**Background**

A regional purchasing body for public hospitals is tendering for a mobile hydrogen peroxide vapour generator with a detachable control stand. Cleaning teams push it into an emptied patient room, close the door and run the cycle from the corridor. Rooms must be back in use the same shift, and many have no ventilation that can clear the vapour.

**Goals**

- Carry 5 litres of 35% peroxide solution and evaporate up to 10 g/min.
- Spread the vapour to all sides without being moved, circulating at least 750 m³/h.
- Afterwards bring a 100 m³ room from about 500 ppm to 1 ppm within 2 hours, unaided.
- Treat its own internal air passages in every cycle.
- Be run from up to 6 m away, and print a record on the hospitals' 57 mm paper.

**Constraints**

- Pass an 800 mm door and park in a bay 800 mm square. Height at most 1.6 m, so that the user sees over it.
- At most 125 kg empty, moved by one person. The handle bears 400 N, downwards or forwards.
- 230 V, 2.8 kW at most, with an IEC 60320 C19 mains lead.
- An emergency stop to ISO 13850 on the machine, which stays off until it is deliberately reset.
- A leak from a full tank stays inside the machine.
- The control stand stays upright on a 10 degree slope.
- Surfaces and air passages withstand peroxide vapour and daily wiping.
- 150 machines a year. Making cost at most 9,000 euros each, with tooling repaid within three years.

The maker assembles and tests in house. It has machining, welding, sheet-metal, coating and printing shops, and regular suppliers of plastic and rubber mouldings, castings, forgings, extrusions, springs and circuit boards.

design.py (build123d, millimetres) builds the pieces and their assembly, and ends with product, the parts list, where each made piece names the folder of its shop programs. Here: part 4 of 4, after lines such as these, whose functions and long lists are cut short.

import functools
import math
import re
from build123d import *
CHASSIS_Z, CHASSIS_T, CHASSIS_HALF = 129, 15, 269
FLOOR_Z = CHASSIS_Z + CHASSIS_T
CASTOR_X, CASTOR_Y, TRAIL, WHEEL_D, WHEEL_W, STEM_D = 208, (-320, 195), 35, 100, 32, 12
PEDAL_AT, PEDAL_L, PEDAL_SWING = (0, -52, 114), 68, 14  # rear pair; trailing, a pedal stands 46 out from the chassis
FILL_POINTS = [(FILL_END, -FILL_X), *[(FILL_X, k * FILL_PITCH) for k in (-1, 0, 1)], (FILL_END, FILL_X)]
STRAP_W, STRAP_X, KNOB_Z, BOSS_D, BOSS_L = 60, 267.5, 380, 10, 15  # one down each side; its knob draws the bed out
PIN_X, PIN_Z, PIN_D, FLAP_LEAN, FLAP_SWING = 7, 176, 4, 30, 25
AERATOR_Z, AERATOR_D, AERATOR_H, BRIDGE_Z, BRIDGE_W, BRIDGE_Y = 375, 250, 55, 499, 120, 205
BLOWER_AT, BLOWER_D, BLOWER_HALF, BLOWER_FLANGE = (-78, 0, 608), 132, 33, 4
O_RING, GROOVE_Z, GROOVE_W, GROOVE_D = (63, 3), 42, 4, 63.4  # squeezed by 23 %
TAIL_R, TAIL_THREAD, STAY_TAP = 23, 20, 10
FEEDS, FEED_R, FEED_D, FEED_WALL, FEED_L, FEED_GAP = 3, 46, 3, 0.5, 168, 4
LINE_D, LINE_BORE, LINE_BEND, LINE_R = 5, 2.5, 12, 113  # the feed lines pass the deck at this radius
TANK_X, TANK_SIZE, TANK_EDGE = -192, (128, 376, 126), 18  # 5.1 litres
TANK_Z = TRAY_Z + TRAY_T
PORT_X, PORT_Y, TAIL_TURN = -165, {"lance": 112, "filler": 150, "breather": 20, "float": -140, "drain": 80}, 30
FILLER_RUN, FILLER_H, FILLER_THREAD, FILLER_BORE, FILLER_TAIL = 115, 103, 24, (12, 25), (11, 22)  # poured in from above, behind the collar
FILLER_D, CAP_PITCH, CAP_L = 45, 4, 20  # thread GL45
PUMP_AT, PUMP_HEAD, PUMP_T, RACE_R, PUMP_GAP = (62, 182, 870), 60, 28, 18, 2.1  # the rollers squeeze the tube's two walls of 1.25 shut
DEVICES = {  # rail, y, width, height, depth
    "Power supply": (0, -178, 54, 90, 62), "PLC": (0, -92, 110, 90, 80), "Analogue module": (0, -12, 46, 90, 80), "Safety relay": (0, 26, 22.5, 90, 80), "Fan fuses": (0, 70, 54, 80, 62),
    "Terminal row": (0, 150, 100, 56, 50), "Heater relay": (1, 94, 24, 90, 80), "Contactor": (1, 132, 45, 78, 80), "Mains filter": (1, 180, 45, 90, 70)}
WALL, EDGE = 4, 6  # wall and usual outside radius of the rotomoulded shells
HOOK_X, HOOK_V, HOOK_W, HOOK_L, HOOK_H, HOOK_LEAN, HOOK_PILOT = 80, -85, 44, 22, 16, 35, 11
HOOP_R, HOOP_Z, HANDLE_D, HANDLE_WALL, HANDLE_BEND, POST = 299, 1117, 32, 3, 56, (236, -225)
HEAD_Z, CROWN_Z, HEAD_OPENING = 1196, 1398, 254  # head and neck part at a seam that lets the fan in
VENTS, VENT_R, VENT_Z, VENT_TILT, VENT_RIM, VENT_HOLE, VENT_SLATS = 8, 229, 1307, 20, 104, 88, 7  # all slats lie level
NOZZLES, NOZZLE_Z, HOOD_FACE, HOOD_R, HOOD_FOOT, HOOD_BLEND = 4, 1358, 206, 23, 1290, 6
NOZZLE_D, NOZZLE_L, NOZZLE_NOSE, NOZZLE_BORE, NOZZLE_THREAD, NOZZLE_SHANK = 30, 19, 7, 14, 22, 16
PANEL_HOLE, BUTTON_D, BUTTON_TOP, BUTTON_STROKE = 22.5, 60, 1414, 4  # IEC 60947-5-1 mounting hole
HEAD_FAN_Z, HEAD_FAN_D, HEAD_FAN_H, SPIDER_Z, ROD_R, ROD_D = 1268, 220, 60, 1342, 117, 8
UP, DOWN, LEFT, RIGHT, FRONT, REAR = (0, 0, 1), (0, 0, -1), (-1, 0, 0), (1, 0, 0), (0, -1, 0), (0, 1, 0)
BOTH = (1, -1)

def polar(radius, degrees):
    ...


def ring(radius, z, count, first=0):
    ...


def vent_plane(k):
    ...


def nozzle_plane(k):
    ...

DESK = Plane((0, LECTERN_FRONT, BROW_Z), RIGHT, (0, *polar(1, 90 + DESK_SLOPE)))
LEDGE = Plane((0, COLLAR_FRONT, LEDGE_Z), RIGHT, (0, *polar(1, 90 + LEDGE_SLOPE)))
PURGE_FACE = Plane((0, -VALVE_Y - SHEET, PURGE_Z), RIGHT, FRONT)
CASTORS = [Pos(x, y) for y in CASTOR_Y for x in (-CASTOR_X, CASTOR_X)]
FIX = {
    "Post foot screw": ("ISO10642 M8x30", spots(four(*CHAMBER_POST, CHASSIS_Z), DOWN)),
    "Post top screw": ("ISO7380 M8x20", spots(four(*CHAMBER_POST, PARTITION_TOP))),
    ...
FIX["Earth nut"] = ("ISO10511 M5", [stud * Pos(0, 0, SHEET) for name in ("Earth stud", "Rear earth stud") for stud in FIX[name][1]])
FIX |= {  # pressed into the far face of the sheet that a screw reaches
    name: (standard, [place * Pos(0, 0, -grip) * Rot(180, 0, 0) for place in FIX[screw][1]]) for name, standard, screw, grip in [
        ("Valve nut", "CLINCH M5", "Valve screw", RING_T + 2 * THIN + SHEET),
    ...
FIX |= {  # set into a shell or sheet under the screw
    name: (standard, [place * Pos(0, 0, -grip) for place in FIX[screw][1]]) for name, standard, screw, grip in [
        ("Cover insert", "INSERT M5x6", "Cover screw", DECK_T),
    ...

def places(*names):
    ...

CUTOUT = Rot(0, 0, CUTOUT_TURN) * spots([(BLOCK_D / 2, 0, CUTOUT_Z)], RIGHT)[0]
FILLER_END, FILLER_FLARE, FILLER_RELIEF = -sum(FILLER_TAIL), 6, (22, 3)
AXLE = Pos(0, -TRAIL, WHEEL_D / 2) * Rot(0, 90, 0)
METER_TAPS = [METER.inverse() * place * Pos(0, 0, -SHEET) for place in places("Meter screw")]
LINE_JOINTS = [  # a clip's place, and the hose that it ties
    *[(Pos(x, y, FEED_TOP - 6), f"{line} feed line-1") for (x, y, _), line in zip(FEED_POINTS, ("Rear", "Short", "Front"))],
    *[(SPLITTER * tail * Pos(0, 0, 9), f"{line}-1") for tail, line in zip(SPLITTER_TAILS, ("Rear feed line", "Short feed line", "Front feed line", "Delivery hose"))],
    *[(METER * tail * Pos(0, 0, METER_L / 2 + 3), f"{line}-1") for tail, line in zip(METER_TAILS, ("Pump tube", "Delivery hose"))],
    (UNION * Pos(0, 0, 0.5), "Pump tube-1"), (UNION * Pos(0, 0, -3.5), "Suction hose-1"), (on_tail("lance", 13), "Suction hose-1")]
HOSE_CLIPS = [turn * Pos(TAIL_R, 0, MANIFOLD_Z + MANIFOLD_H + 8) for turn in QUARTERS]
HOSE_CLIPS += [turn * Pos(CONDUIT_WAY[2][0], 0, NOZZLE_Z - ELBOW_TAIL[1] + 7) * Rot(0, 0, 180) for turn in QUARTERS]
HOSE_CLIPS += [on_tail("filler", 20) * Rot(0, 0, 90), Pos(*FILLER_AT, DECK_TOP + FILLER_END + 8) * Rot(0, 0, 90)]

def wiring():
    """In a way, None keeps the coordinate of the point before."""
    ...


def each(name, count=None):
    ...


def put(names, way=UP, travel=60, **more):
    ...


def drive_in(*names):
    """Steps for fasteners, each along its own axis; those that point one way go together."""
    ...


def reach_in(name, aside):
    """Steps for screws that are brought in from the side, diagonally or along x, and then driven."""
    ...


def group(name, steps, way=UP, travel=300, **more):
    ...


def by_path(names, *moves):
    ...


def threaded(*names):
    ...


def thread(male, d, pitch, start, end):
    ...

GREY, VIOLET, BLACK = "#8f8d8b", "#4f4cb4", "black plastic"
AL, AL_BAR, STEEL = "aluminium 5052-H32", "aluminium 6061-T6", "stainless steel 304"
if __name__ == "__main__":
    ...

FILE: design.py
    MADE = {
        (AL, "aluminium"): ["Chamber wall", "Partition", "Well", "Inlet ring", "Valve body", "Valve seat", "Fan bridge", "Electrical panel", "Shelf", "Sensor holder", "Tank strap",
                            "Pump bracket", "Deck", "Neck seat", "Neck lug", "Manifold stay", "Fan funnel", "Fan spider"],
        (AL, GREY + " paint"): ["Chassis", "Socket plate", "Strap", "Side casing", "Grille", "Rear panel", "Service hatch", "Neck"],
        (AL, "black paint"): ["Badge"],
        (STEEL, "black paint"): ["Bed lid", "Outer screen", "Inner screen"],
        (STEEL, "stainless steel"): ["Flap"],
        ("mild steel S235", "black paint"): ["Foot weight"],
        (AL, VIOLET + " paint"): ["Hatch", "Locker plate"],
        (AL_BAR, "aluminium"): ["Chamber post", "Upright", "Stop rod", "Base plate", "Evaporator block", "Top plate", "Riser", "Manifold foot", "Manifold", "Neck pillar", "Fan rod", "Tray post"],
        (STEEL, "chrome"): ["Handle", "Handle plug"],
        ("stainless steel 316", "stainless steel"): ["Flap pin", "Feed tube"],
        ("HDPE", GREY + " plastic"): ["Top cover", "Head"],
        ("HDPE", VIOLET + " plastic"): ["Collar", "Lectern"],
        ("HDPE", "white plastic"): ["Tank", "Drip tray", "Filler neck"],
        ("ABS V0", VIOLET + " plastic"): ["Dock panel"],
        ("ABS V0", "light grey plastic"): ["Electrical cover"],
        ("PET", "#3a36b8 plastic"): ["Front foil"],
        ("PTFE", "white plastic"): ["Flap bush", "Insulator"],
        ("PTFE", BLACK): ["Nozzle"],
        ("acetal (POM)", BLACK): ["Hook", "Keeper"],
        ("silicone", "#b5482f rubber"): ["Block gasket", "Manifold gasket"],
        ("foam", "#161616 rubber"): ["Bed face", "Bed seal"],
        ("FR4", "green plastic"): ["Driver board", "Sensor board"],
    }
    CASTOR, STOP = "hooded swivel castor 100 x 32, stem M12, 80 kg", "emergency stop button 22 mm, 60 mm mushroom, latching"
    AERATOR, HEAD_FAN = "EC motor with centrifugal fan wheel 250 mm, 230 V 500 W, 1800 m3/h", "EC motor with centrifugal fan wheel 220 mm, 230 V 170 W, 1250 m3/h"
    BLOWER, PURGER = "EC motor with scroll blower, 230 V 60 W, 40 m3/h at 600 Pa", "brushless motor with axial fan 60 x 25, 24 V 3 W, 80 Pa"
    PUMP, TOUCH, PRINT = "peristaltic pump with gear motor and encoder 24 V 6 W, 20 ml/min", "colour touch panel 5.7 inch, 24 V 7 W, with spring clips", "thermal panel printer 57 mm, 24 V 15 W"
    LINE, HEPA = "silicone hose 2.5 x 5", "HEPA H13 panel filter 376 x 248 x 36 with foam edge seal"
    BOUGHT = {  # what it is, material, finish, grams
        "Castor stem": (CASTOR, "steel", "zinc steel", 120), "Castor fork": (CASTOR, "PA6", BLACK, 380), "Castor wheel": (CASTOR, "PA6", "#5d5650 plastic", 260), "Brake pedal": (CASTOR, "steel", "zinc steel", 40),
        "Mains inlet": ("IEC 60320 C20 inlet 250 V 16 A, snap-in", "PA6", BLACK, 25), "Main switch": ("rocker switch 2-pole 250 V 16 A, snap-in", "PA6", BLACK, 15),
        "Remote socket": ("keyed 8-way panel socket M16, remote start and volt-free contacts", "PA6", BLACK, 20), "Bulkhead nut": ("lock ring M16 x 1", "PA6", BLACK, 2),
        "Lead socket": ("keyed 6-way panel socket M16, 24 V and serial link", "PA6", BLACK, 18), "Lead plug": ("keyed 6-way angled plug M16", "PA6", BLACK, 20), "Lead hook": ("self-adhesive cable hook", "PA6", BLACK, 10),
        "Stop socket": ("keyed 8-way panel socket M16, 24 V", "PA6", BLACK, 18), "Stop plug": ("keyed 8-way plug M16, 24 V", "PA6", BLACK, 20),
        "Fan socket": ("keyed 3-way panel socket M16, 250 V 7 A", "PA6", BLACK, 18), "Fan plug": ("keyed 3-way plug M16, 250 V 7 A, shrouded", "PA6", BLACK, 20),
        "Humidity probe": ("humidity and temperature probe M16, 24 V, 4-20 mA, with a catalytic cap against peroxide", "stainless steel 316", "stainless steel", 60),
        "Purge fan frame": (PURGER, "PBT-GF30", BLACK, 45), "Purge fan wheel": (PURGER, "PBT-GF30", BLACK, 20),
        "Aeration motor": (AERATOR, "aluminium", "dark grey paint", 3400), "Aeration impeller": (AERATOR, "aluminium", "aluminium", 1500),
        "HEPA filter": (HEPA, "glass fibre", "white plastic", 1050), "HEPA seal": (HEPA, "foam", "#3a3a3a rubber", 10),
        "Edge seal": ("self-adhesive U-section foam edge seal for 1 mm sheet", "foam", "black rubber", 10), "Bed boss": ("blind weld standoff M6, 12 x 15", STEEL, "black paint", 8),
        "Carbon fill": ("loose fill of catalytic activated carbon granules, 4 mm", "carbon granules", BLACK, 3050),
        "Fill plug": ("flush rubber plug 20", "rubber EPDM", "black rubber", 1), "Thumb screw": ("thumb screw M6 with fluted knob", "PA6", BLACK, 10),
        "Long rail": ("DIN rail 35 x 7.5, 420 long", "steel", "zinc steel", 140), "Short rail": ("DIN rail 35 x 7.5, 135 long", "steel", "zinc steel", 45),
        "Power supply": ("DIN rail power supply 230 V to 24 V 60 W", "PC", "dark grey plastic", 300), "PLC": ("PLC 24 V 5 W with serial port, rail clip", "PC", "dark grey plastic", 420),
        "Analogue module": ("PLC analogue module 24 V 2 W, rail clip", "PC", "dark grey plastic", 190), "Terminal row": ("DIN rail terminal block 16-way with earth, 24 A", "PA6", "light grey plastic", 170),
        "Heater relay": ("solid-state relay 230 V 20 A with heat sink, rail clip", "PA6", BLACK, 260), "Contactor": ("contactor 2-pole 20 A with mirror contact, coil 24 V 4 W, rail clip", "PA6", "light grey plastic", 480),
        "Breaker": ("rocker circuit breaker fuse 2-pole 230 V 16 A, snap-in", "PA6", BLACK, 45), "Mains filter": ("mains filter 230 V 16 A, rail clip", "PA6", "light grey plastic", 450),
        "Safety relay": ("two-channel emergency stop relay 24 V 2 W with monitored reset, rail clip", "PA6", "#e0b818 plastic", 190),
        "Fan fuses": ("three fuse terminal blocks with neutral and earth, 250 V T 1 A, 2 A and 4 A, rail clip", "PA6", "light grey plastic", 110),
        "Signal entry": ("membrane cable entry grommet 63, 14 ways, IP65", "rubber EPDM", "black rubber", 25), "Mains entry": ("membrane cable entry grommet 63, 8 ways, IP65", "rubber EPDM", "black rubber", 25),
        "Cover seal": ("self-adhesive closed-cell EPDM foam tape 6 x 3", "foam", "black rubber", 4), "Cell grommet": ("grommet 26 for a 20 mm body", "rubber EPDM", "black rubber", 2),
        "Tank grommet": ("tank grommet 22 for a 16 mm fitting", "rubber FKM", "black rubber", 3), "Cable tie": ("cable tie 3.5", "PA6", BLACK, 0.3),
        "Peroxide cell": ("electrochemical hydrogen peroxide sensor, 4-series", "ABS", "white plastic", 6), "Cell socket": ("pin socket 1.5, gold plated", "brass", "brass", 0.1),
        "Blower scroll": (BLOWER, "aluminium", "aluminium", 1700), "Blower wheel": (BLOWER, "stainless steel", "stainless steel", 600),
        "Band heater": ("ceramic band heater 170 x 54, 230 V 2000 W, with clamp screws", "stainless steel", "stainless steel", 950), "Lagging": ("glass-fibre insulating jacket 170 x 17, over the heater too", "felt", "light grey fabric", 420),
        "Block probe": ("Pt100 screw-in temperature probe M6", "stainless steel", "stainless steel", 25), "Thermal cutout": ("thermal cut-out 180 C, 250 V 16 A, manual reset, stud M4", "bakelite", BLACK, 8),
        "Block sleeve": ("steatite spacer 12 x 6.6 x 6", "ceramic", "white plastic", 1.3), "Blower sleeve": ("steatite spacer 8 x 4.5 x 6", "ceramic", "white plastic", 0.6),
        "Hose tail": ("barbed hose tail 19, M20 x 1.5, with sealing ring", "stainless steel 316", "stainless steel", 35), "Feed fitting": ("bored-through compression fitting 3 mm, M6, with sealing ring", "stainless steel 316", "stainless steel", 6),
        "Rear feed line": (LINE, "silicone", "white rubber", 4), "Short feed line": (LINE, "silicone", "white rubber", 4), "Front feed line": (LINE, "silicone", "white rubber", 6),
        "Pump tube": (LINE, "silicone", "white rubber", 2), "Suction hose": (LINE, "silicone", "white rubber", 3), "Delivery hose": (LINE, "silicone", "white rubber", 1), "Hose union": ("straight barbed hose connector 3 mm", "PP", "white plastic", 0.1),
        "Splitter": ("1-to-3 barbed hose distributor 3 mm with foot", "PP", "white plastic", 9), "Suction lance": ("push-in tank elbow 3 mm with dip tube", "PP", "white plastic", 8), "Filler elbow": ("push-in tank elbow 19 mm", "PP", "white plastic", 14),
        "Breather": ("push-in tank vent with 36 mm PTFE membrane", "PP", "white plastic", 12), "Level switch": ("push-in level sensor 24 V with two floats, empty and full", "PP", "white plastic", 24),
        "Leak probe": ("snap-in optical leak sensor 24 V", "PP", "white plastic", 6), "Flow meter": ("in-line flow sensor 24 V, 1 to 40 ml/min, 3 mm tails", "PP", "dark grey plastic", 20),
        "Filler hose": ("moulded silicone elbow hose 19 x 24, legs cut to length", "silicone", "white rubber", 28), "Filler cap": ("vented screw cap GL45 with PTFE membrane", "PP", "dark grey plastic", 18),
        "Drain lance": ("push-in tank elbow 6 mm with dip tube", "PP", "white plastic", 9), "Drain hose": ("silicone hose 6 x 10", "silicone", "white rubber", 11),
        "Drain coupling": ("dry-break bulkhead elbow coupling M16, 6 mm tail", "PP", "white plastic", 10), "Drain clip": ("stainless band tie 4 x 0.3 for 10 mm hose", "stainless steel", "stainless steel", 0.3),
        "Pump case": (PUMP, "PP", "dark grey plastic", 380), "Pump rotor": (PUMP, "acetal (POM)", "white plastic", 25), "Dock spacer": ("spacer 12 x 5.3, cut to 9.2", "PA6", BLACK, 1),
        "Dock washer": ("nylon washer M5", "PA6", BLACK, 0.1), "Badge stud": ("aluminium weld stud M4 x 12, ISO 13918", "aluminium", "aluminium", 0.4),
        "Line clip": ("stainless band tie 3 x 0.3 for 5 mm hose", "stainless steel", "stainless steel", 0.1),
        "Head fan motor": (HEAD_FAN, "aluminium", "dark grey paint", 850), "Head fan impeller": (HEAD_FAN, "PA6", BLACK, 650),
        "Vent": ("round louvre air vent 104, with spring clips for walls of 3 to 5", "PP", "#1c1a1d plastic", 55), "Nozzle elbow": ("barbed hose elbow 19, female M22 x 1.5", "PP", "white plastic", 12),
        "Conduit": ("wire-reinforced silicone hose 19 x 24, least bend radius 55", "silicone", "black rubber", 105), "Conduit sleeve": ("silicone foam insulating sleeve 24 x 32", "foam", "#3a3a3a rubber", 35),
        "Hose clip": ("stainless worm-drive hose clip 16 to 27, band 9 x 0.6", "stainless steel", "stainless steel", 12),
        "Stop collar": (STOP, "PA6", BLACK, 20), "Stop knob": (STOP, "PA6", "#d0261c plastic", 22), "Stop contacts": ("contact block 2 NC 24 V 3 A with fixing ring M22", "PA6", "dark grey plastic", 30),
        "Touch panel": (TOUCH, "PC", "#bdbbb4 plastic", 750), "Display": (TOUCH, "glass", "#20262b plastic", 60),
        "Printer": (PRINT, "ABS", BLACK, 214), "Printer lid": (PRINT, "PC", "clear", 6), "Feed key": (PRINT, "ABS", "#1f7a3a plastic", 1), "Paper roll": ("thermal paper roll 57 x 44", "paper", "white plastic", 65),
    }
    pieces = {name: {"folder": name.lower().replace(" ", "_"), "material": material, "finish": finish} for (material, finish), names in MADE.items() for name in names}
    pieces |= {name: {"bought": what, "material": material, "finish": finish, "grams": grams} for name, (what, material, finish, grams) in BOUGHT.items()}
    pieces |= {name: {"bought": standard, **({} if standard.split()[0] in ("GLAND", "FOOT", "INSERT") else {"finish": "stainless steel"})} for name, (standard, _) in FIX.items()}
    pieces["Pump tube"]["tube"] = LINE_D
    pieces["Manifold ring"] = {"bought": "ORING %dx%d" % O_RING, "material": "rubber FKM", "finish": "black rubber"}
    pieces["Lug screw"]["finish"] = GREY + " paint"
    pieces["Paper roll"]["prop"] = True
    for name in ("Line clip", "Drain clip", "Cable tie"):
        pieces[name]["flexible"] = True
    on_z = lambda male, d, pitch, z0, z1: [thread(male, d, pitch, (0, 0, z0), (0, 0, z1))]
    for name, threads in {
        "Castor stem": on_z(True, STEM_D, 1.75, CHASSIS_Z, FLOOR_Z - 1), "Thumb screw": on_z(True, 6, 1, -12, 0), "Bed boss": on_z(False, 6, 1, 2.5 - BOSS_L, 0),
        "Block probe": on_z(True, 6, 1, -8, 0), "Thermal cutout": on_z(True, 4, 0.7, -6, 0),
        **{f"{name} socket": on_z(True, 16, 1, -14, 0) + on_z(True, 16, 1, 3, 9) for name in ("Lead", "Stop", "Fan")}, **{f"{name} plug": on_z(False, 16, 1, 3, 9) for name in ("Lead", "Stop", "Fan")},
        **{name: on_z(True, 16, 1, -14, 0) for name in ("Remote socket", "Humidity probe", "Drain coupling")}, "Bulkhead nut": on_z(False, 16, 1, -4, 0), "Badge stud": on_z(True, 4, 0.7, 0, 12),
        "Filler neck": on_z(True, FILLER_THREAD, 1.5, -FILLER_TAIL[0], -FILLER_RELIEF[1]) + on_z(True, FILLER_D, CAP_PITCH, FILLER_H - CAP_L, FILLER_H), "Filler cap": on_z(False, FILLER_D, CAP_PITCH, FILLER_H + 4 - CAP_L, FILLER_H),
        "Flow meter": [thread(False, 3, 0.5, tap.position, (tap * Pos(0, 0, -8)).position) for tap in METER_TAPS],
        "Hose tail": on_z(True, TAIL_THREAD, 1.5, -9, 0), "Feed fitting": on_z(True, 6, 1, -7, 0),
        "Nozzle": on_z(True, NOZZLE_THREAD, 1.5, -NOZZLE_SHANK, -3), "Nozzle elbow": on_z(False, NOZZLE_THREAD, 1.5, -NOZZLE_SHANK - 2, -WALL),
        "Stop collar": on_z(True, 22, 1.5, -16, 0), "Stop contacts": on_z(False, 22, 1.5, -WALL - 13, -WALL - 0.1),
        "Aeration motor": [thread(False, 6, 1, point, (*point[:2], point[2] - 14)) for point in ring(38, BRIDGE_Z - AERATOR_Z, 4, 45)],
        "Head fan motor": [thread(False, 4, 0.7, point, (*point[:2], point[2] - 11)) for point in ring(29, SPIDER_Z - HEAD_FAN_Z, 4, 45)],
    }.items():
        pieces[name]["threads"] = threads

    TANK_FITTINGS = ["Suction lance-1", "Filler elbow-1", "Breather-1", "Level switch-1", "Drain lance-1"]

    def shared(name, hosts, how="press", count=None):
        """Joins of a piece's copies, an equal share to each host."""
        names = each(name, count)
        return [[copy, hosts[k * len(hosts) // len(names)], how] for k, copy in enumerate(names)]

    joins = [
        *shared("Valve nut", ["Valve seat-1"]), *shared("Purge fan stud", ["Valve body-1"]), *shared("Rear foot nut", ["Socket plate-1"]),
        *[join for name in ("Rail nut", "Driver standoff", "Housing standoff") for join in shared(name, ["Electrical panel-1"])],
        *shared("Earth stud", ["Electrical panel-1", "Electrical panel-1", "Socket plate-1", "Neck-1", *each("Side casing", 2)]), *shared("Rear earth stud", ["Rear panel-1"]), *shared("Service nut", ["Rear panel-1"]),
        *shared("Sensor nut", ["Sensor holder-1"]), *shared("Sensor standoff", ["Sensor holder-1"]), *shared("Pump nut", ["Pump bracket-1"]), *shared("Lug nut", each("Neck lug", 4) + each("Manifold stay", 4)),
        *shared("Badge stud", ["Badge-1"], "weld", 2), ["Lead hook-1", "Chamber wall-2", "glue"], ["Cover seal-1", "Electrical cover-1", "glue"],
        *[join for name, shell in (("Cover", "Top cover"), ("Collar", "Collar"), ("Head", "Head"), ("Printer", "Lectern"), ("Hatch", "Lectern"))
          for join in shared(f"{name} insert", [f"{shell}-1"])],  # knurled, and melted in with a hot tip
        *shared("Bumper", ["Chamber wall-2"], "glue"), *shared("Flap bush", ["Valve body-1"], count=4), *shared("Flap pin", each("Flap", 2), "glue", 2),
        *shared("Bed lid", each("Outer screen", 2), "weld", 4), *shared("Bed lid", each("Inner screen", 2), "weld", 4), *shared("Bed boss", each("Outer screen", 2), "weld", 2),  # TIG stitches
        *shared("Fill plug", each("Bed lid", 4), count=4 * len(FILL_POINTS)), *shared("Bed face", each("Outer screen", 2), "glue", 2), *shared("Bed seal", ["Bed lid-2", "Bed lid-4"], "glue", 2),
        *shared("Edge seal", each("Outer screen", 2), "glue", 4), *shared("HEPA seal", each("HEPA filter", 2), "glue", 2), *shared("Grille", each("Side casing", 2), "glue", 4),
        *[[f"{name}-1", "Socket plate-1", "snap"] for name in ("Mains inlet", "Main switch", "Breaker", "Cell grommet")], *[[f"{name} entry-1", "Electrical panel-1", "snap"] for name in ("Signal", "Mains")],
        *[[f"{name}-1", ("Long rail-1", "Short rail-1")[row], "snap"] for name, (row, *_) in DEVICES.items()],
        *shared("Cell socket", ["Sensor board-1"], "solder", 3), *shared("Cell socket", ["Peroxide cell-1"], count=3),  # the cell plugs into spring contacts
        ["Band heater-1", "Evaporator block-1", "clamp"], ["Lagging-1", "Evaporator block-1", "press"],  # the jacket grips by its own spring
        ["Riser-1", "Top plate-1", "weld"], *shared("Handle plug", ["Handle-1"], "weld", 2),  # TIG all round
        *shared("Feed tube", each("Feed fitting", FEEDS), "crimp", FEEDS),  # the fitting's nut swages its ferrule onto the tube
        *[[f"{line} feed line-1", other, "press"] for k, line in enumerate(("Rear", "Short", "Front")) for other in (f"Feed tube-{k + 1}", "Splitter-1")],
        *[[f"{line}-1", f"{end}-1", "press"] for line, ends in (("Suction hose", ("Suction lance", "Hose union")), ("Pump tube", ("Hose union", "Flow meter")), ("Delivery hose", ("Flow meter", "Splitter")),
                                                                ("Filler hose", ("Filler elbow", "Filler neck")), ("Drain hose", ("Drain lance", "Drain coupling"))) for end in ends],
        *shared("Line clip", [line for _, line in LINE_JOINTS], "tie", len(LINE_JOINTS)), *shared("Drain clip", ["Drain hose-1"], "tie", 2),
        *shared("Tank grommet", ["Tank-1"], "snap", len(PORT_Y)), *shared("Tank grommet", TANK_FITTINGS, count=len(PORT_Y)), ["Leak probe-1", "Tank strap-1", "snap"],
        *[join for other in ("Hose tail", "Nozzle elbow", "Conduit sleeve") for join in shared("Conduit", each(other, NOZZLES), count=NOZZLES)],
        *shared("Hose clip", 2 * each("Conduit", NOZZLES) + 2 * ["Filler hose-1"], "clamp", len(HOSE_CLIPS)),
        *shared("Vent", ["Head-1"], "snap", VENTS), *shared("Cable tie", ["Fan rod-3"], "tie", 2),
        ["Touch panel-1", "Lectern-1", "snap"], ["Front foil-1", "Touch panel-1", "glue"], ["Paper roll-1", "Printer-1", "rests"], ["Printer lid-1", "Printer-1", "snap"],
        ["Display-1", "Touch panel-1", "glue"], ["Feed key-1", "Printer-1", "glue"],  # each comes fitted in its bought unit
    ]

    def hinge(name, at, axis, on="frame", **more):
        return {"name": name, "type": "hinge", "on": on, "moves": name, "at": list(at), "axis": list(axis), **more}

    CORNERS = ["front left", "front right", "rear left", "rear right"]
    LIFT = (0, *polar(1, 135))
    ROTORS = {  # fixed part, moving part, place, axis, rated and peak N m, rpm
        "aeration fan": ("Aeration motor-1", "Aeration impeller-1", (0, 0, AERATOR_Z + AERATOR_H), UP, 1.3, 2, 3000),
        "head fan": ("Head fan motor-1", "Head fan impeller-1", (0, 0, HEAD_FAN_Z + HEAD_FAN_H), UP, 0.39, 0.55, 3200),
        "blower": ("Blower scroll-1", "Blower wheel-1", BLOWER_AT, REAR, 0.12, 0.2, 3300),
        "purge fan": ("Purge fan frame-1", "Purge fan wheel-1", PURGE_FACE.from_local_coords((0, 0, 12)), REAR, 0.003, 0.006, 5000),
        "pump": ("Pump case-1", "Pump rotor-1", PUMP_AT, REAR, 0.4, 0.9, 45)}
    bodies = {
        "frame": ["Chassis-1"],
        **{f"{corner} swivel": [f"Castor fork-{k + 1}"] for k, corner in enumerate(CORNERS)},
        **{f"{corner} wheel": [f"Castor wheel-{k + 1}"] for k, corner in enumerate(CORNERS)},
        **{f"{corner} brake": [f"Brake pedal-{k + 1}"] for k, corner in enumerate(CORNERS[2:])},
        **{name: [rotor[1]] for name, rotor in ROTORS.items()},
        "right flap": ["Flap-1", "Flap pin-1"], "left flap": ["Flap-2", "Flap pin-2"], "stop button": ["Stop knob-1"],
        "lectern": [f"{name}-1" for name in ("Lectern", "Touch panel", "Display", "Front foil", "Printer", "Printer lid", "Feed key", "Paper roll", "Badge", "Hatch", "Locker plate", "Foot weight")]
        + each("Hook", 2) + each("Badge stud", 2) + ["Lead socket-2", "Lead plug-2", "Bulkhead nut-5"]
        + [copy for name in ("Hook screw", "Printer screw", "Printer insert", "Hatch screw", "Hatch insert", "Badge nut", "Weight screw") for copy in each(name)],
    }
    joints = [
        *[hinge(f"{corner} swivel", (castor * Pos(0, 0, 118)).position, UP) for corner, castor in zip(CORNERS, CASTORS)],
        *[hinge(f"{corner} wheel", (castor * AXLE).position, RIGHT, f"{corner} swivel") for corner, castor in zip(CORNERS, CASTORS)],
        *[hinge(f"{corner} brake", (castor * Pos(PEDAL_AT)).position, RIGHT, f"{corner} swivel", range=[0, PEDAL_SWING], holds_by=[f"Brake pedal-{k + 1}", f"Castor fork-{k + 3}"])
          for k, (corner, castor) in enumerate(zip(CORNERS[2:], CASTORS[2:]))],
        *[hinge(name, rotor[2], rotor[3]) for name, rotor in ROTORS.items()],
        hinge("right flap", (PIN_X, 0, PIN_Z), FRONT, range=[0, FLAP_SWING], holds_by="load"),
        hinge("left flap", (-PIN_X, 0, PIN_Z), REAR, range=[0, FLAP_SWING], holds_by="load"),
        {"name": "stop button", "type": "slide", "on": "frame", "moves": "stop button", "at": [0, 0, CROWN_Z], "axis": DOWN, "range": [0, BUTTON_STROKE], "holds_by": ["Stop knob-1", "Stop collar-1"]},
        {"name": "lectern", "type": "slide", "on": "frame", "moves": "lectern", "at": list(LEDGE.from_local_coords((0, HOOK_V))), "axis": LIFT, "range": [0, 200], "loose": True},  # once its hooks are clear it is carried away
    ]

    def bed(k):
        plugs = [each("Fill plug", len(FILL_POINTS) * (2 * k + lid + 1))[-len(FILL_POINTS):] for lid in range(2)]
        return [put(f"Outer screen-{k + 1}"), put(f"Bed boss-{k + 1}", OUT[k], 20), put(f"Bed lid-{2 * k + 1}", DOWN), put(f"Inner screen-{k + 1}", UP, 280), put(f"Bed lid-{2 * k + 2}"), put(plugs[0], DOWN, 10),
                {"put": [f"Carbon fill-{k + 1}"], "in_place": "poured"}, put(plugs[1], UP, 10), put(f"Bed seal-{k + 1}", UP, 10),
                put(f"Edge seal-{2 * k + 1}", (FRONT, REAR)[k], 20), put(f"Edge seal-{2 * k + 2}", (REAR, FRONT)[k], 20),
                put(f"Bed face-{k + 1}", OUT[k], 130), put(f"Strap-{k + 1}", OUT[k], 20), put(f"Thumb screw-{k + 1}", OUT[k], 20)]

    def earth_post(k):
        """A stud pressed into its sheet, and its nut."""
        studs = each("Earth stud") + each("Rear earth stud")
        way = places("Earth nut")[k - 1].z_axis.direction
        return [put(studs[k - 1], -way, 20), put(f"Earth nut-{k}", way, 20)]

    def radial(name, planes, travel):
        return [put(f"{name}-{k + 1}", plane.z_dir, travel) for k, plane in enumerate(planes)]

    OUT = (RIGHT, LEFT)
    HOODS = [nozzle_plane(k) for k in range(NOZZLES)]
    order = [
        put("Chassis-1"), put(each("Chamber post", 4)), *drive_in("Post foot screw"),
        *[put([f"Castor {part}-{k + 1}" for part in ("stem", "fork", "wheel")] + [f"Brake pedal-{k - 1}"] * (k > 1), DOWN, 30) for k in range(4)],
        put("Chamber wall-1", REAR), put("Chamber wall-2", FRONT), *drive_in("Wall screw", "Bumper"), put("Lead hook-1", FRONT, 20),
        *group("sockets", [
            put("Socket plate-1"), *drive_in("Rear foot nut"), *earth_post(3),
            put(["Mains inlet-1", "Main switch-1", "Breaker-1", "Remote socket-1", "Humidity probe-1", "Cell grommet-1"], REAR, 60), put(each("Bulkhead nut", 2), FRONT, 50),
            *group("sensors", [put("Sensor holder-1"), *drive_in("Sensor nut", "Sensor standoff"), *group("cell", [put("Sensor board-1"), put(each("Cell socket", 3), REAR, 10), put("Peroxide cell-1", REAR)], REAR, 40),
                               *drive_in("Sensor board screw")], FRONT, 20), *drive_in("Sensor screw")]),
        *drive_in("Socket plate screw"), put("Earth screw-1", UP, 15),
        put("Partition-1"), *drive_in("Post top screw", "Mains gland", "Signal gland"), put("Lead socket-1", DOWN, 30), put("Bulkhead nut-4", UP, 25), put("Lead plug-1", DOWN, 15),
        *group("well", [
            put("Valve body-1"), *drive_in("Purge fan stud"), put("Stop rod-1", RIGHT, 100), put("Stop rod-2", LEFT, 100), *drive_in("Stop rod screw"),
            put(["Flap bush-1", "Flap bush-3"], FRONT, 15), put(["Flap bush-2", "Flap bush-4"], REAR, 15), put("Flap-1", RIGHT, 130), put("Flap-2", LEFT, 130), put(each("Flap pin", 2), REAR, 230),
            *group("seat", [put("Valve seat-1"), *drive_in("Valve nut")], DOWN, 200),
            put(["Purge fan frame-1", "Purge fan wheel-1"], FRONT), *drive_in("Purge fan nut"),
            put("Well-1"), put("Inlet ring-1", UP, 110), *drive_in("Valve screw")]),
        *drive_in("Well screw"),
        *group("aerator", [put("Fan bridge-1"), put(["Aeration motor-1", "Aeration impeller-1"], DOWN, 100), *drive_in("Aeration fan screw")], UP, 150), *drive_in("Bridge screw"),
        put(each("Upright", 4)), *drive_in("Upright screw"),
        *group("electrics", [
            put("Electrical panel-1"), *drive_in("Rail nut", "Driver standoff", "Housing standoff"), *earth_post(1), *earth_post(2), put(["Signal entry-1", "Mains entry-1"], LEFT, 20),
            put(["Long rail-1", "Short rail-1"], LEFT, 80), *drive_in("Rail screw"), put([f"{name}-1" for name in DEVICES], LEFT, 80), put("Driver board-1", LEFT, 80), *drive_in("Driver board screw")], UP, 500),
        *drive_in("Panel screw"),
        *group("evaporator", [
            put("Shelf-1"), put("Insulator-1"), put(each("Block sleeve", 6) + each("Blower sleeve", 4), UP, 10), put("Base plate-1"), put("Block gasket-1"), put("Evaporator block-1"), *drive_in("Block screw"),
            put("Band heater-1", UP, 200), put("Block probe-1", RIGHT), put("Lagging-1", UP, 200), put("Thermal cutout-1", CUTOUT.z_axis.direction, 30), put("Block gasket-2"),
            *group("lid", [put("Top plate-1"), put("Riser-1", DOWN, 20)], UP, 130), *drive_in("Lid screw"),
            put("Manifold gasket-1"), put("Manifold foot-1"), *drive_in("Manifold screw"), put("Manifold ring-1", UP, 25), put(each("Feed fitting", FEEDS)), put(each("Feed tube", FEEDS), UP, 200),
            put(["Blower scroll-1", "Blower wheel-1"], DOWN), *drive_in("Blower screw")], UP, 420),
        *drive_in("Shelf screw"), put(each("Tray post", 2), UP, 20), *drive_in("Tray post screw"),
        *group("deck", [put("Deck-1"), put(each("Neck pillar", 4)), *drive_in("Pillar foot screw"), put("Neck seat-1"), *drive_in("Pillar top screw"),
                        *group("bracket", [put("Pump bracket-1"), *drive_in("Pump nut"), put("Flow meter-1", REAR, 20), *drive_in("Meter screw"), put("Drain coupling-1", FRONT, 30), put("Bulkhead nut-3", REAR, 25)], DOWN, 20),
                        *drive_in("Bracket screw"), put("Splitter-1", DOWN, 20), *drive_in("Splitter screw"), put("Earth screw-2", DOWN, 15)], UP, 200),
        *drive_in("Deck screw"),
        *threaded("Rear feed line-1", "Short feed line-1", "Front feed line-1"), {"put": each("Line clip", 2 * FEEDS), "in_place": "wound"},
        *group("collar", [put("Collar-1"), *drive_in("Collar insert"),
                          *[by_path(f"Keeper-{k + 1}", (0, 0, -15), (-side * HOOK_X, 42, 0), (0, 0, -100)) for k, side in enumerate(BOTH)], *drive_in("Keeper screw")], UP, 150), *reach_in("Collar screw", (200, 200, 0)),
        *group("cover", [put("Top cover-1"), *drive_in("Cover insert")], UP, 200), *reach_in("Cover screw", (100, 0, 0)),
        *group("handle", [put("Handle-1"), put(each("Handle plug", 2), DOWN, 40)], UP, 200), *drive_in("Handle washer", "Handle bolt"),
        *group("tank", [put("Drip tray-1"), put("Tank-1", UP, 100), put(each("Tank grommet", len(PORT_Y)), UP, 15), put(TANK_FITTINGS, UP, 130), put("Tank strap-1", UP, 150), put("Leak probe-1", UP, 90)], LEFT, 400),
        *reach_in("Tank screw", (120, 0, 0)), put("Filler neck-1", UP, 130), put("Filler cap-1", UP, 25), put("Hose clip-9", HOSE_CLIPS[8].z_axis.direction, 25), put("Hose clip-10", DOWN, 25),
        put(["Pump case-1", "Pump rotor-1"], REAR, 180), *drive_in("Pump screw"), *threaded("Pump tube-1"), put("Hose union-1", LEFT, 15), *threaded("Suction hose-1", "Delivery hose-1", "Filler hose-1", "Drain hose-1"),
        {"put": each("Line clip", len(LINE_JOINTS))[2 * FEEDS:] + each("Drain clip", 2), "in_place": "wound"},
        *group("neck", [put("Neck-1"), *earth_post(4)], UP, 80), *drive_in("Neck screw"),
        *group("head", [
            put("Head-1"), *drive_in("Head insert"), *[by_path(f"Nozzle elbow-{k + 1}", hood.z_dir * -120, (0, 0, -220)) for k, hood in enumerate(HOODS)], *radial("Nozzle", HOODS, 40),
            *[by_path(f"Hose clip-{k + 5}", (0, 0, -25), hood.z_dir * -100, (0, 0, -160)) for k, hood in enumerate(HOODS)],  # tightened later, through the vent holes
            put(["Stop collar-1", "Stop knob-1"], UP, 30), put("Stop contacts-1", DOWN, 220),
            *group("head fan", [
                put("Fan funnel-1"), put(["Stop socket-1", "Fan socket-1"], DOWN, 30), put(["Bulkhead nut-6", "Bulkhead nut-7"], UP, 25), put(each("Fan rod", 4)),
                *[step for k in range(4) for step in group(f"stay {k + 1}", [put(f"Manifold stay-{k + 1}"), put(f"Lug nut-{k + 5}", places("Lug nut")[k + 4].z_axis.direction, 10)], DOWN, 20)], *drive_in("Rod foot screw"),
                *group("spider", [put("Fan spider-1"), put(["Head fan motor-1", "Head fan impeller-1"], DOWN), *drive_in("Head fan screw")], UP, 100), *drive_in("Rod top screw")], DOWN, 160),
            *[step for k, hood in enumerate(HOODS) for step in group(f"lug {k + 1}", [put(f"Neck lug-{k + 1}"), put(f"Lug nut-{k + 1}", -hood.z_dir, 10)], DOWN, 20)], *drive_in("Head screw"),
            *group("manifold", [put("Manifold-1"), put(each("Hose tail", NOZZLES), UP, 20), put(each("Hose clip", NOZZLES), UP, 25)], DOWN, 50), *drive_in("Stay screw"),
            *threaded(*each("Conduit", NOZZLES), *each("Conduit sleeve", NOZZLES)), {"put": each("Cable tie", 2), "in_place": "tied"}, put(["Stop plug-1", "Fan plug-1"], DOWN, 15)], UP, 260),
        *drive_in("Lug screw"),
        *radial("Vent", [vent_plane(k) for k in range(VENTS)], 40),
        *group("housing", [put("Electrical cover-1"), put("Cover seal-1", RIGHT, 10)], LEFT, 120), *drive_in("Housing screw"),
        *[step for k in range(2) for step in group(f"casing {k + 1}", [put(f"Side casing-{k + 1}"), *earth_post(k + 5), put([f"Grille-{2 * k + 1}", f"Grille-{2 * k + 2}"], OUT[1 - k], 20)], OUT[k], 200)],
        *drive_in("Casing screw"),
        *group("rear", [put("Rear panel-1"), *earth_post(7), *drive_in("Service nut")], REAR, 60), *drive_in("Rear screw", "Rear foot screw"), put("Service hatch-1", REAR, 20), *drive_in("Service screw"),
        *[step for k in range(2) for step in (put([f"HEPA filter-{k + 1}", f"HEPA seal-{k + 1}"], OUT[k], 120), *group(f"bed {k + 1}", bed(k), OUT[k], 130))], *drive_in("Strap screw"),
        put(each("Dock spacer", 4), FRONT, 20), put("Dock panel-1", FRONT, 30), put(each("Dock washer", 4), FRONT, 10), *drive_in("Dock screw"),

        *group("lectern", [
            put("Lectern-1"), put(each("Hook", 2), -LEDGE.z_dir, 30), *drive_in("Hook screw", "Printer insert", "Hatch insert"),
            by_path("Foot weight-1", (0, 0, 40), (0, -34, 0), (0, 0, 280), (0, 150, 0)), *drive_in("Weight screw"),
            *group("badge", [put("Badge-1"), put(each("Badge stud", 2), REAR, 10)], FRONT, 20), *drive_in("Badge nut"),
            put(["Printer-1", "Feed key-1"], FRONT), *drive_in("Printer screw"), by_path("Paper roll-1", (0, 0, 4), (0, -60, 0)), put("Printer lid-1", FRONT, 15),
            put(["Touch panel-1", "Display-1"], DESK.z_dir), put("Front foil-1", DESK.z_dir, 10), put("Hatch-1", REAR, 20),
            *group("locker", [put("Locker plate-1"), put("Lead socket-2", REAR, 30), put("Bulkhead nut-5", FRONT, 25)], REAR, 30), *drive_in("Hatch screw"), put("Lead plug-2", REAR, 15)], LIFT, 300),
    ]

    product = {
        "name": "Hydrogen peroxide vapour generator",
        "yearly": 150,
        "pieces": pieces,
        "bodies": bodies,
        "joins": joins,
        "joints": joints,
        "stops": [{"joint": f"{side} flap", "at": at, "between": [f"Flap-{k + 1}", stop]} for k, side in enumerate(("right", "left")) for at, stop in ((0, "Valve seat-1"), (FLAP_SWING, f"Stop rod-{k + 1}"))],
        "drives": [{"joint": name, "by": [case, rotor], "rated": rated, "peak": peak, "speed": 6 * rpm, "brake": False} for name, (case, rotor, _, _, rated, peak, rpm) in ROTORS.items()],
        # Vapour, 35 m3/h at 65 C: blower, block, riser, manifold, conduits, nozzles.
        # Dose, 10 g/min at 19 rpm: the PLC pulses the pump to its encoder's speed, sums the flow meter for the printed record, and stops if the two differ.
        # Distribution, 850 m3/h: grilles, shelf, deck, collar, neck, funnel, head fan, vents. Aeration, 800 m3/h: beds, filters, flaps, aeration fan, upper chamber.
        # The cell and the humidity probe face the room at the rear, outside both streams. Re-entry is cleared with a hand-held meter.
        "tools": [{"on": "Tank-1", "at": [TANK_X, 0, TANK_Z + 60], "payload_kg": 5.6}],
        "rolls": {"along": FRONT, "wheels": [[f"{corner} wheel", f"Castor wheel-{k + 1}"] for k, corner in enumerate(CORNERS)]},
        # 230 V 12 A: inlet, main switch, 16 A breaker, filter; from there the 24 V supply and, through the contactor, the terminal row.
        #   Terminal row: heater 8.7 A (by heater relay and thermal cut-out, 1.5 mm2), and the fan fuses: aeration fan 2.2 A (T 4 A), head fan 1.2 A (T 2 A), blower 0.4 A (T 1 A).
        #   Each of the three fans has its own EC drive, a mains cable of 3 x 0.75 mm2, and a cable apart for its 0-10 V set point and tachometer.
        #   Earth: inlet, socket plate, chassis; terminal row, heater, fans, electrical panel; from the panel's second stud both casings, rear panel, deck (with the handle) and neck.
        # 24 V 2.5 A from the power supply: PLC, analogue module and safety relay 0.4 A, sensors 0.1 A, lectern 0.9 A (touch panel and printer, by the 7.5 m plug-in lead), driver board 0.6 A.
        #   Driver board: pump 0.25 A, purge fan 0.13 A, contactor coil 0.17 A, heater relay's input. All four are fed through the safety relay's contacts, and the PLC reads that rail.
        #     Its leads end in JST XH plugs: loads 2-way, safety relay 3-way (pins 1 and 3), supply 4-way (plus on 1, minus on 4), PLC 6-way
        #   Safety relay: the stop button's two contacts, the contactor's mirror contact, and a reset from the lectern. It stays off when the button is released.
        #   Analogue module: block probe, sensor board (peroxide), humidity probe, the fans' set points and tachometers.
        #   PLC: pump encoder, flow meter, level switch (empty, and full as a warning to stop pouring), leak probe (stops the pump), remote socket.
        "cables": wiring(),
        "order": order,
        "show": [
            {"move": {"roll": 250}, "seconds": 1.2},
            {"move": {f"{corner} swivel": 180 for corner in CORNERS}, "seconds": 0.7},
            {"move": {"rear left brake": PEDAL_SWING, "rear right brake": PEDAL_SWING}, "seconds": 0.3},
            {"move": {"head fan": 1440, "blower": 1440, "purge fan": 1440, "pump": 540}, "seconds": 1.4, "steady": True},  # gassing
            {"move": {"head fan": 2880, "blower": 2880, "aeration fan": 1440, "right flap": FLAP_SWING, "left flap": FLAP_SWING}, "seconds": 1.4, "steady": True},  # aeration
            {"move": {"right flap": 0, "left flap": 0, "stop button": BUTTON_STROKE, "lectern": 200}, "seconds": 0.8},
            {"move": {"stop button": 0, "lectern": 0}, "seconds": 0.7},
        ],
        "carries": [{"on": ["Handle-1"], "newtons": 400}, {"on": ["Tank-1"], "newtons": 55}],
        "spec": {
            "grams": 110000,
            "size": [None, 730, 1420], "volts": 230, "watts": 2800, "hot": {"Band heater-1": 150},
            "loads": [{"on": "Handle-1", "newtons": 400, "way": way, "at": [0, HOOP_R, HOOP_Z]} for way in (DOWN, FRONT)],
            "flows": [{"of": "air", "bar": 0.01, "in": [BLOWER_AT[0], -BLOWER_HALF + 1, BLOWER_AT[2]], "out": [0, -HOOD_FACE - NOZZLE_L + 3, NOZZLE_Z], "bore": 10}],
        },
    }
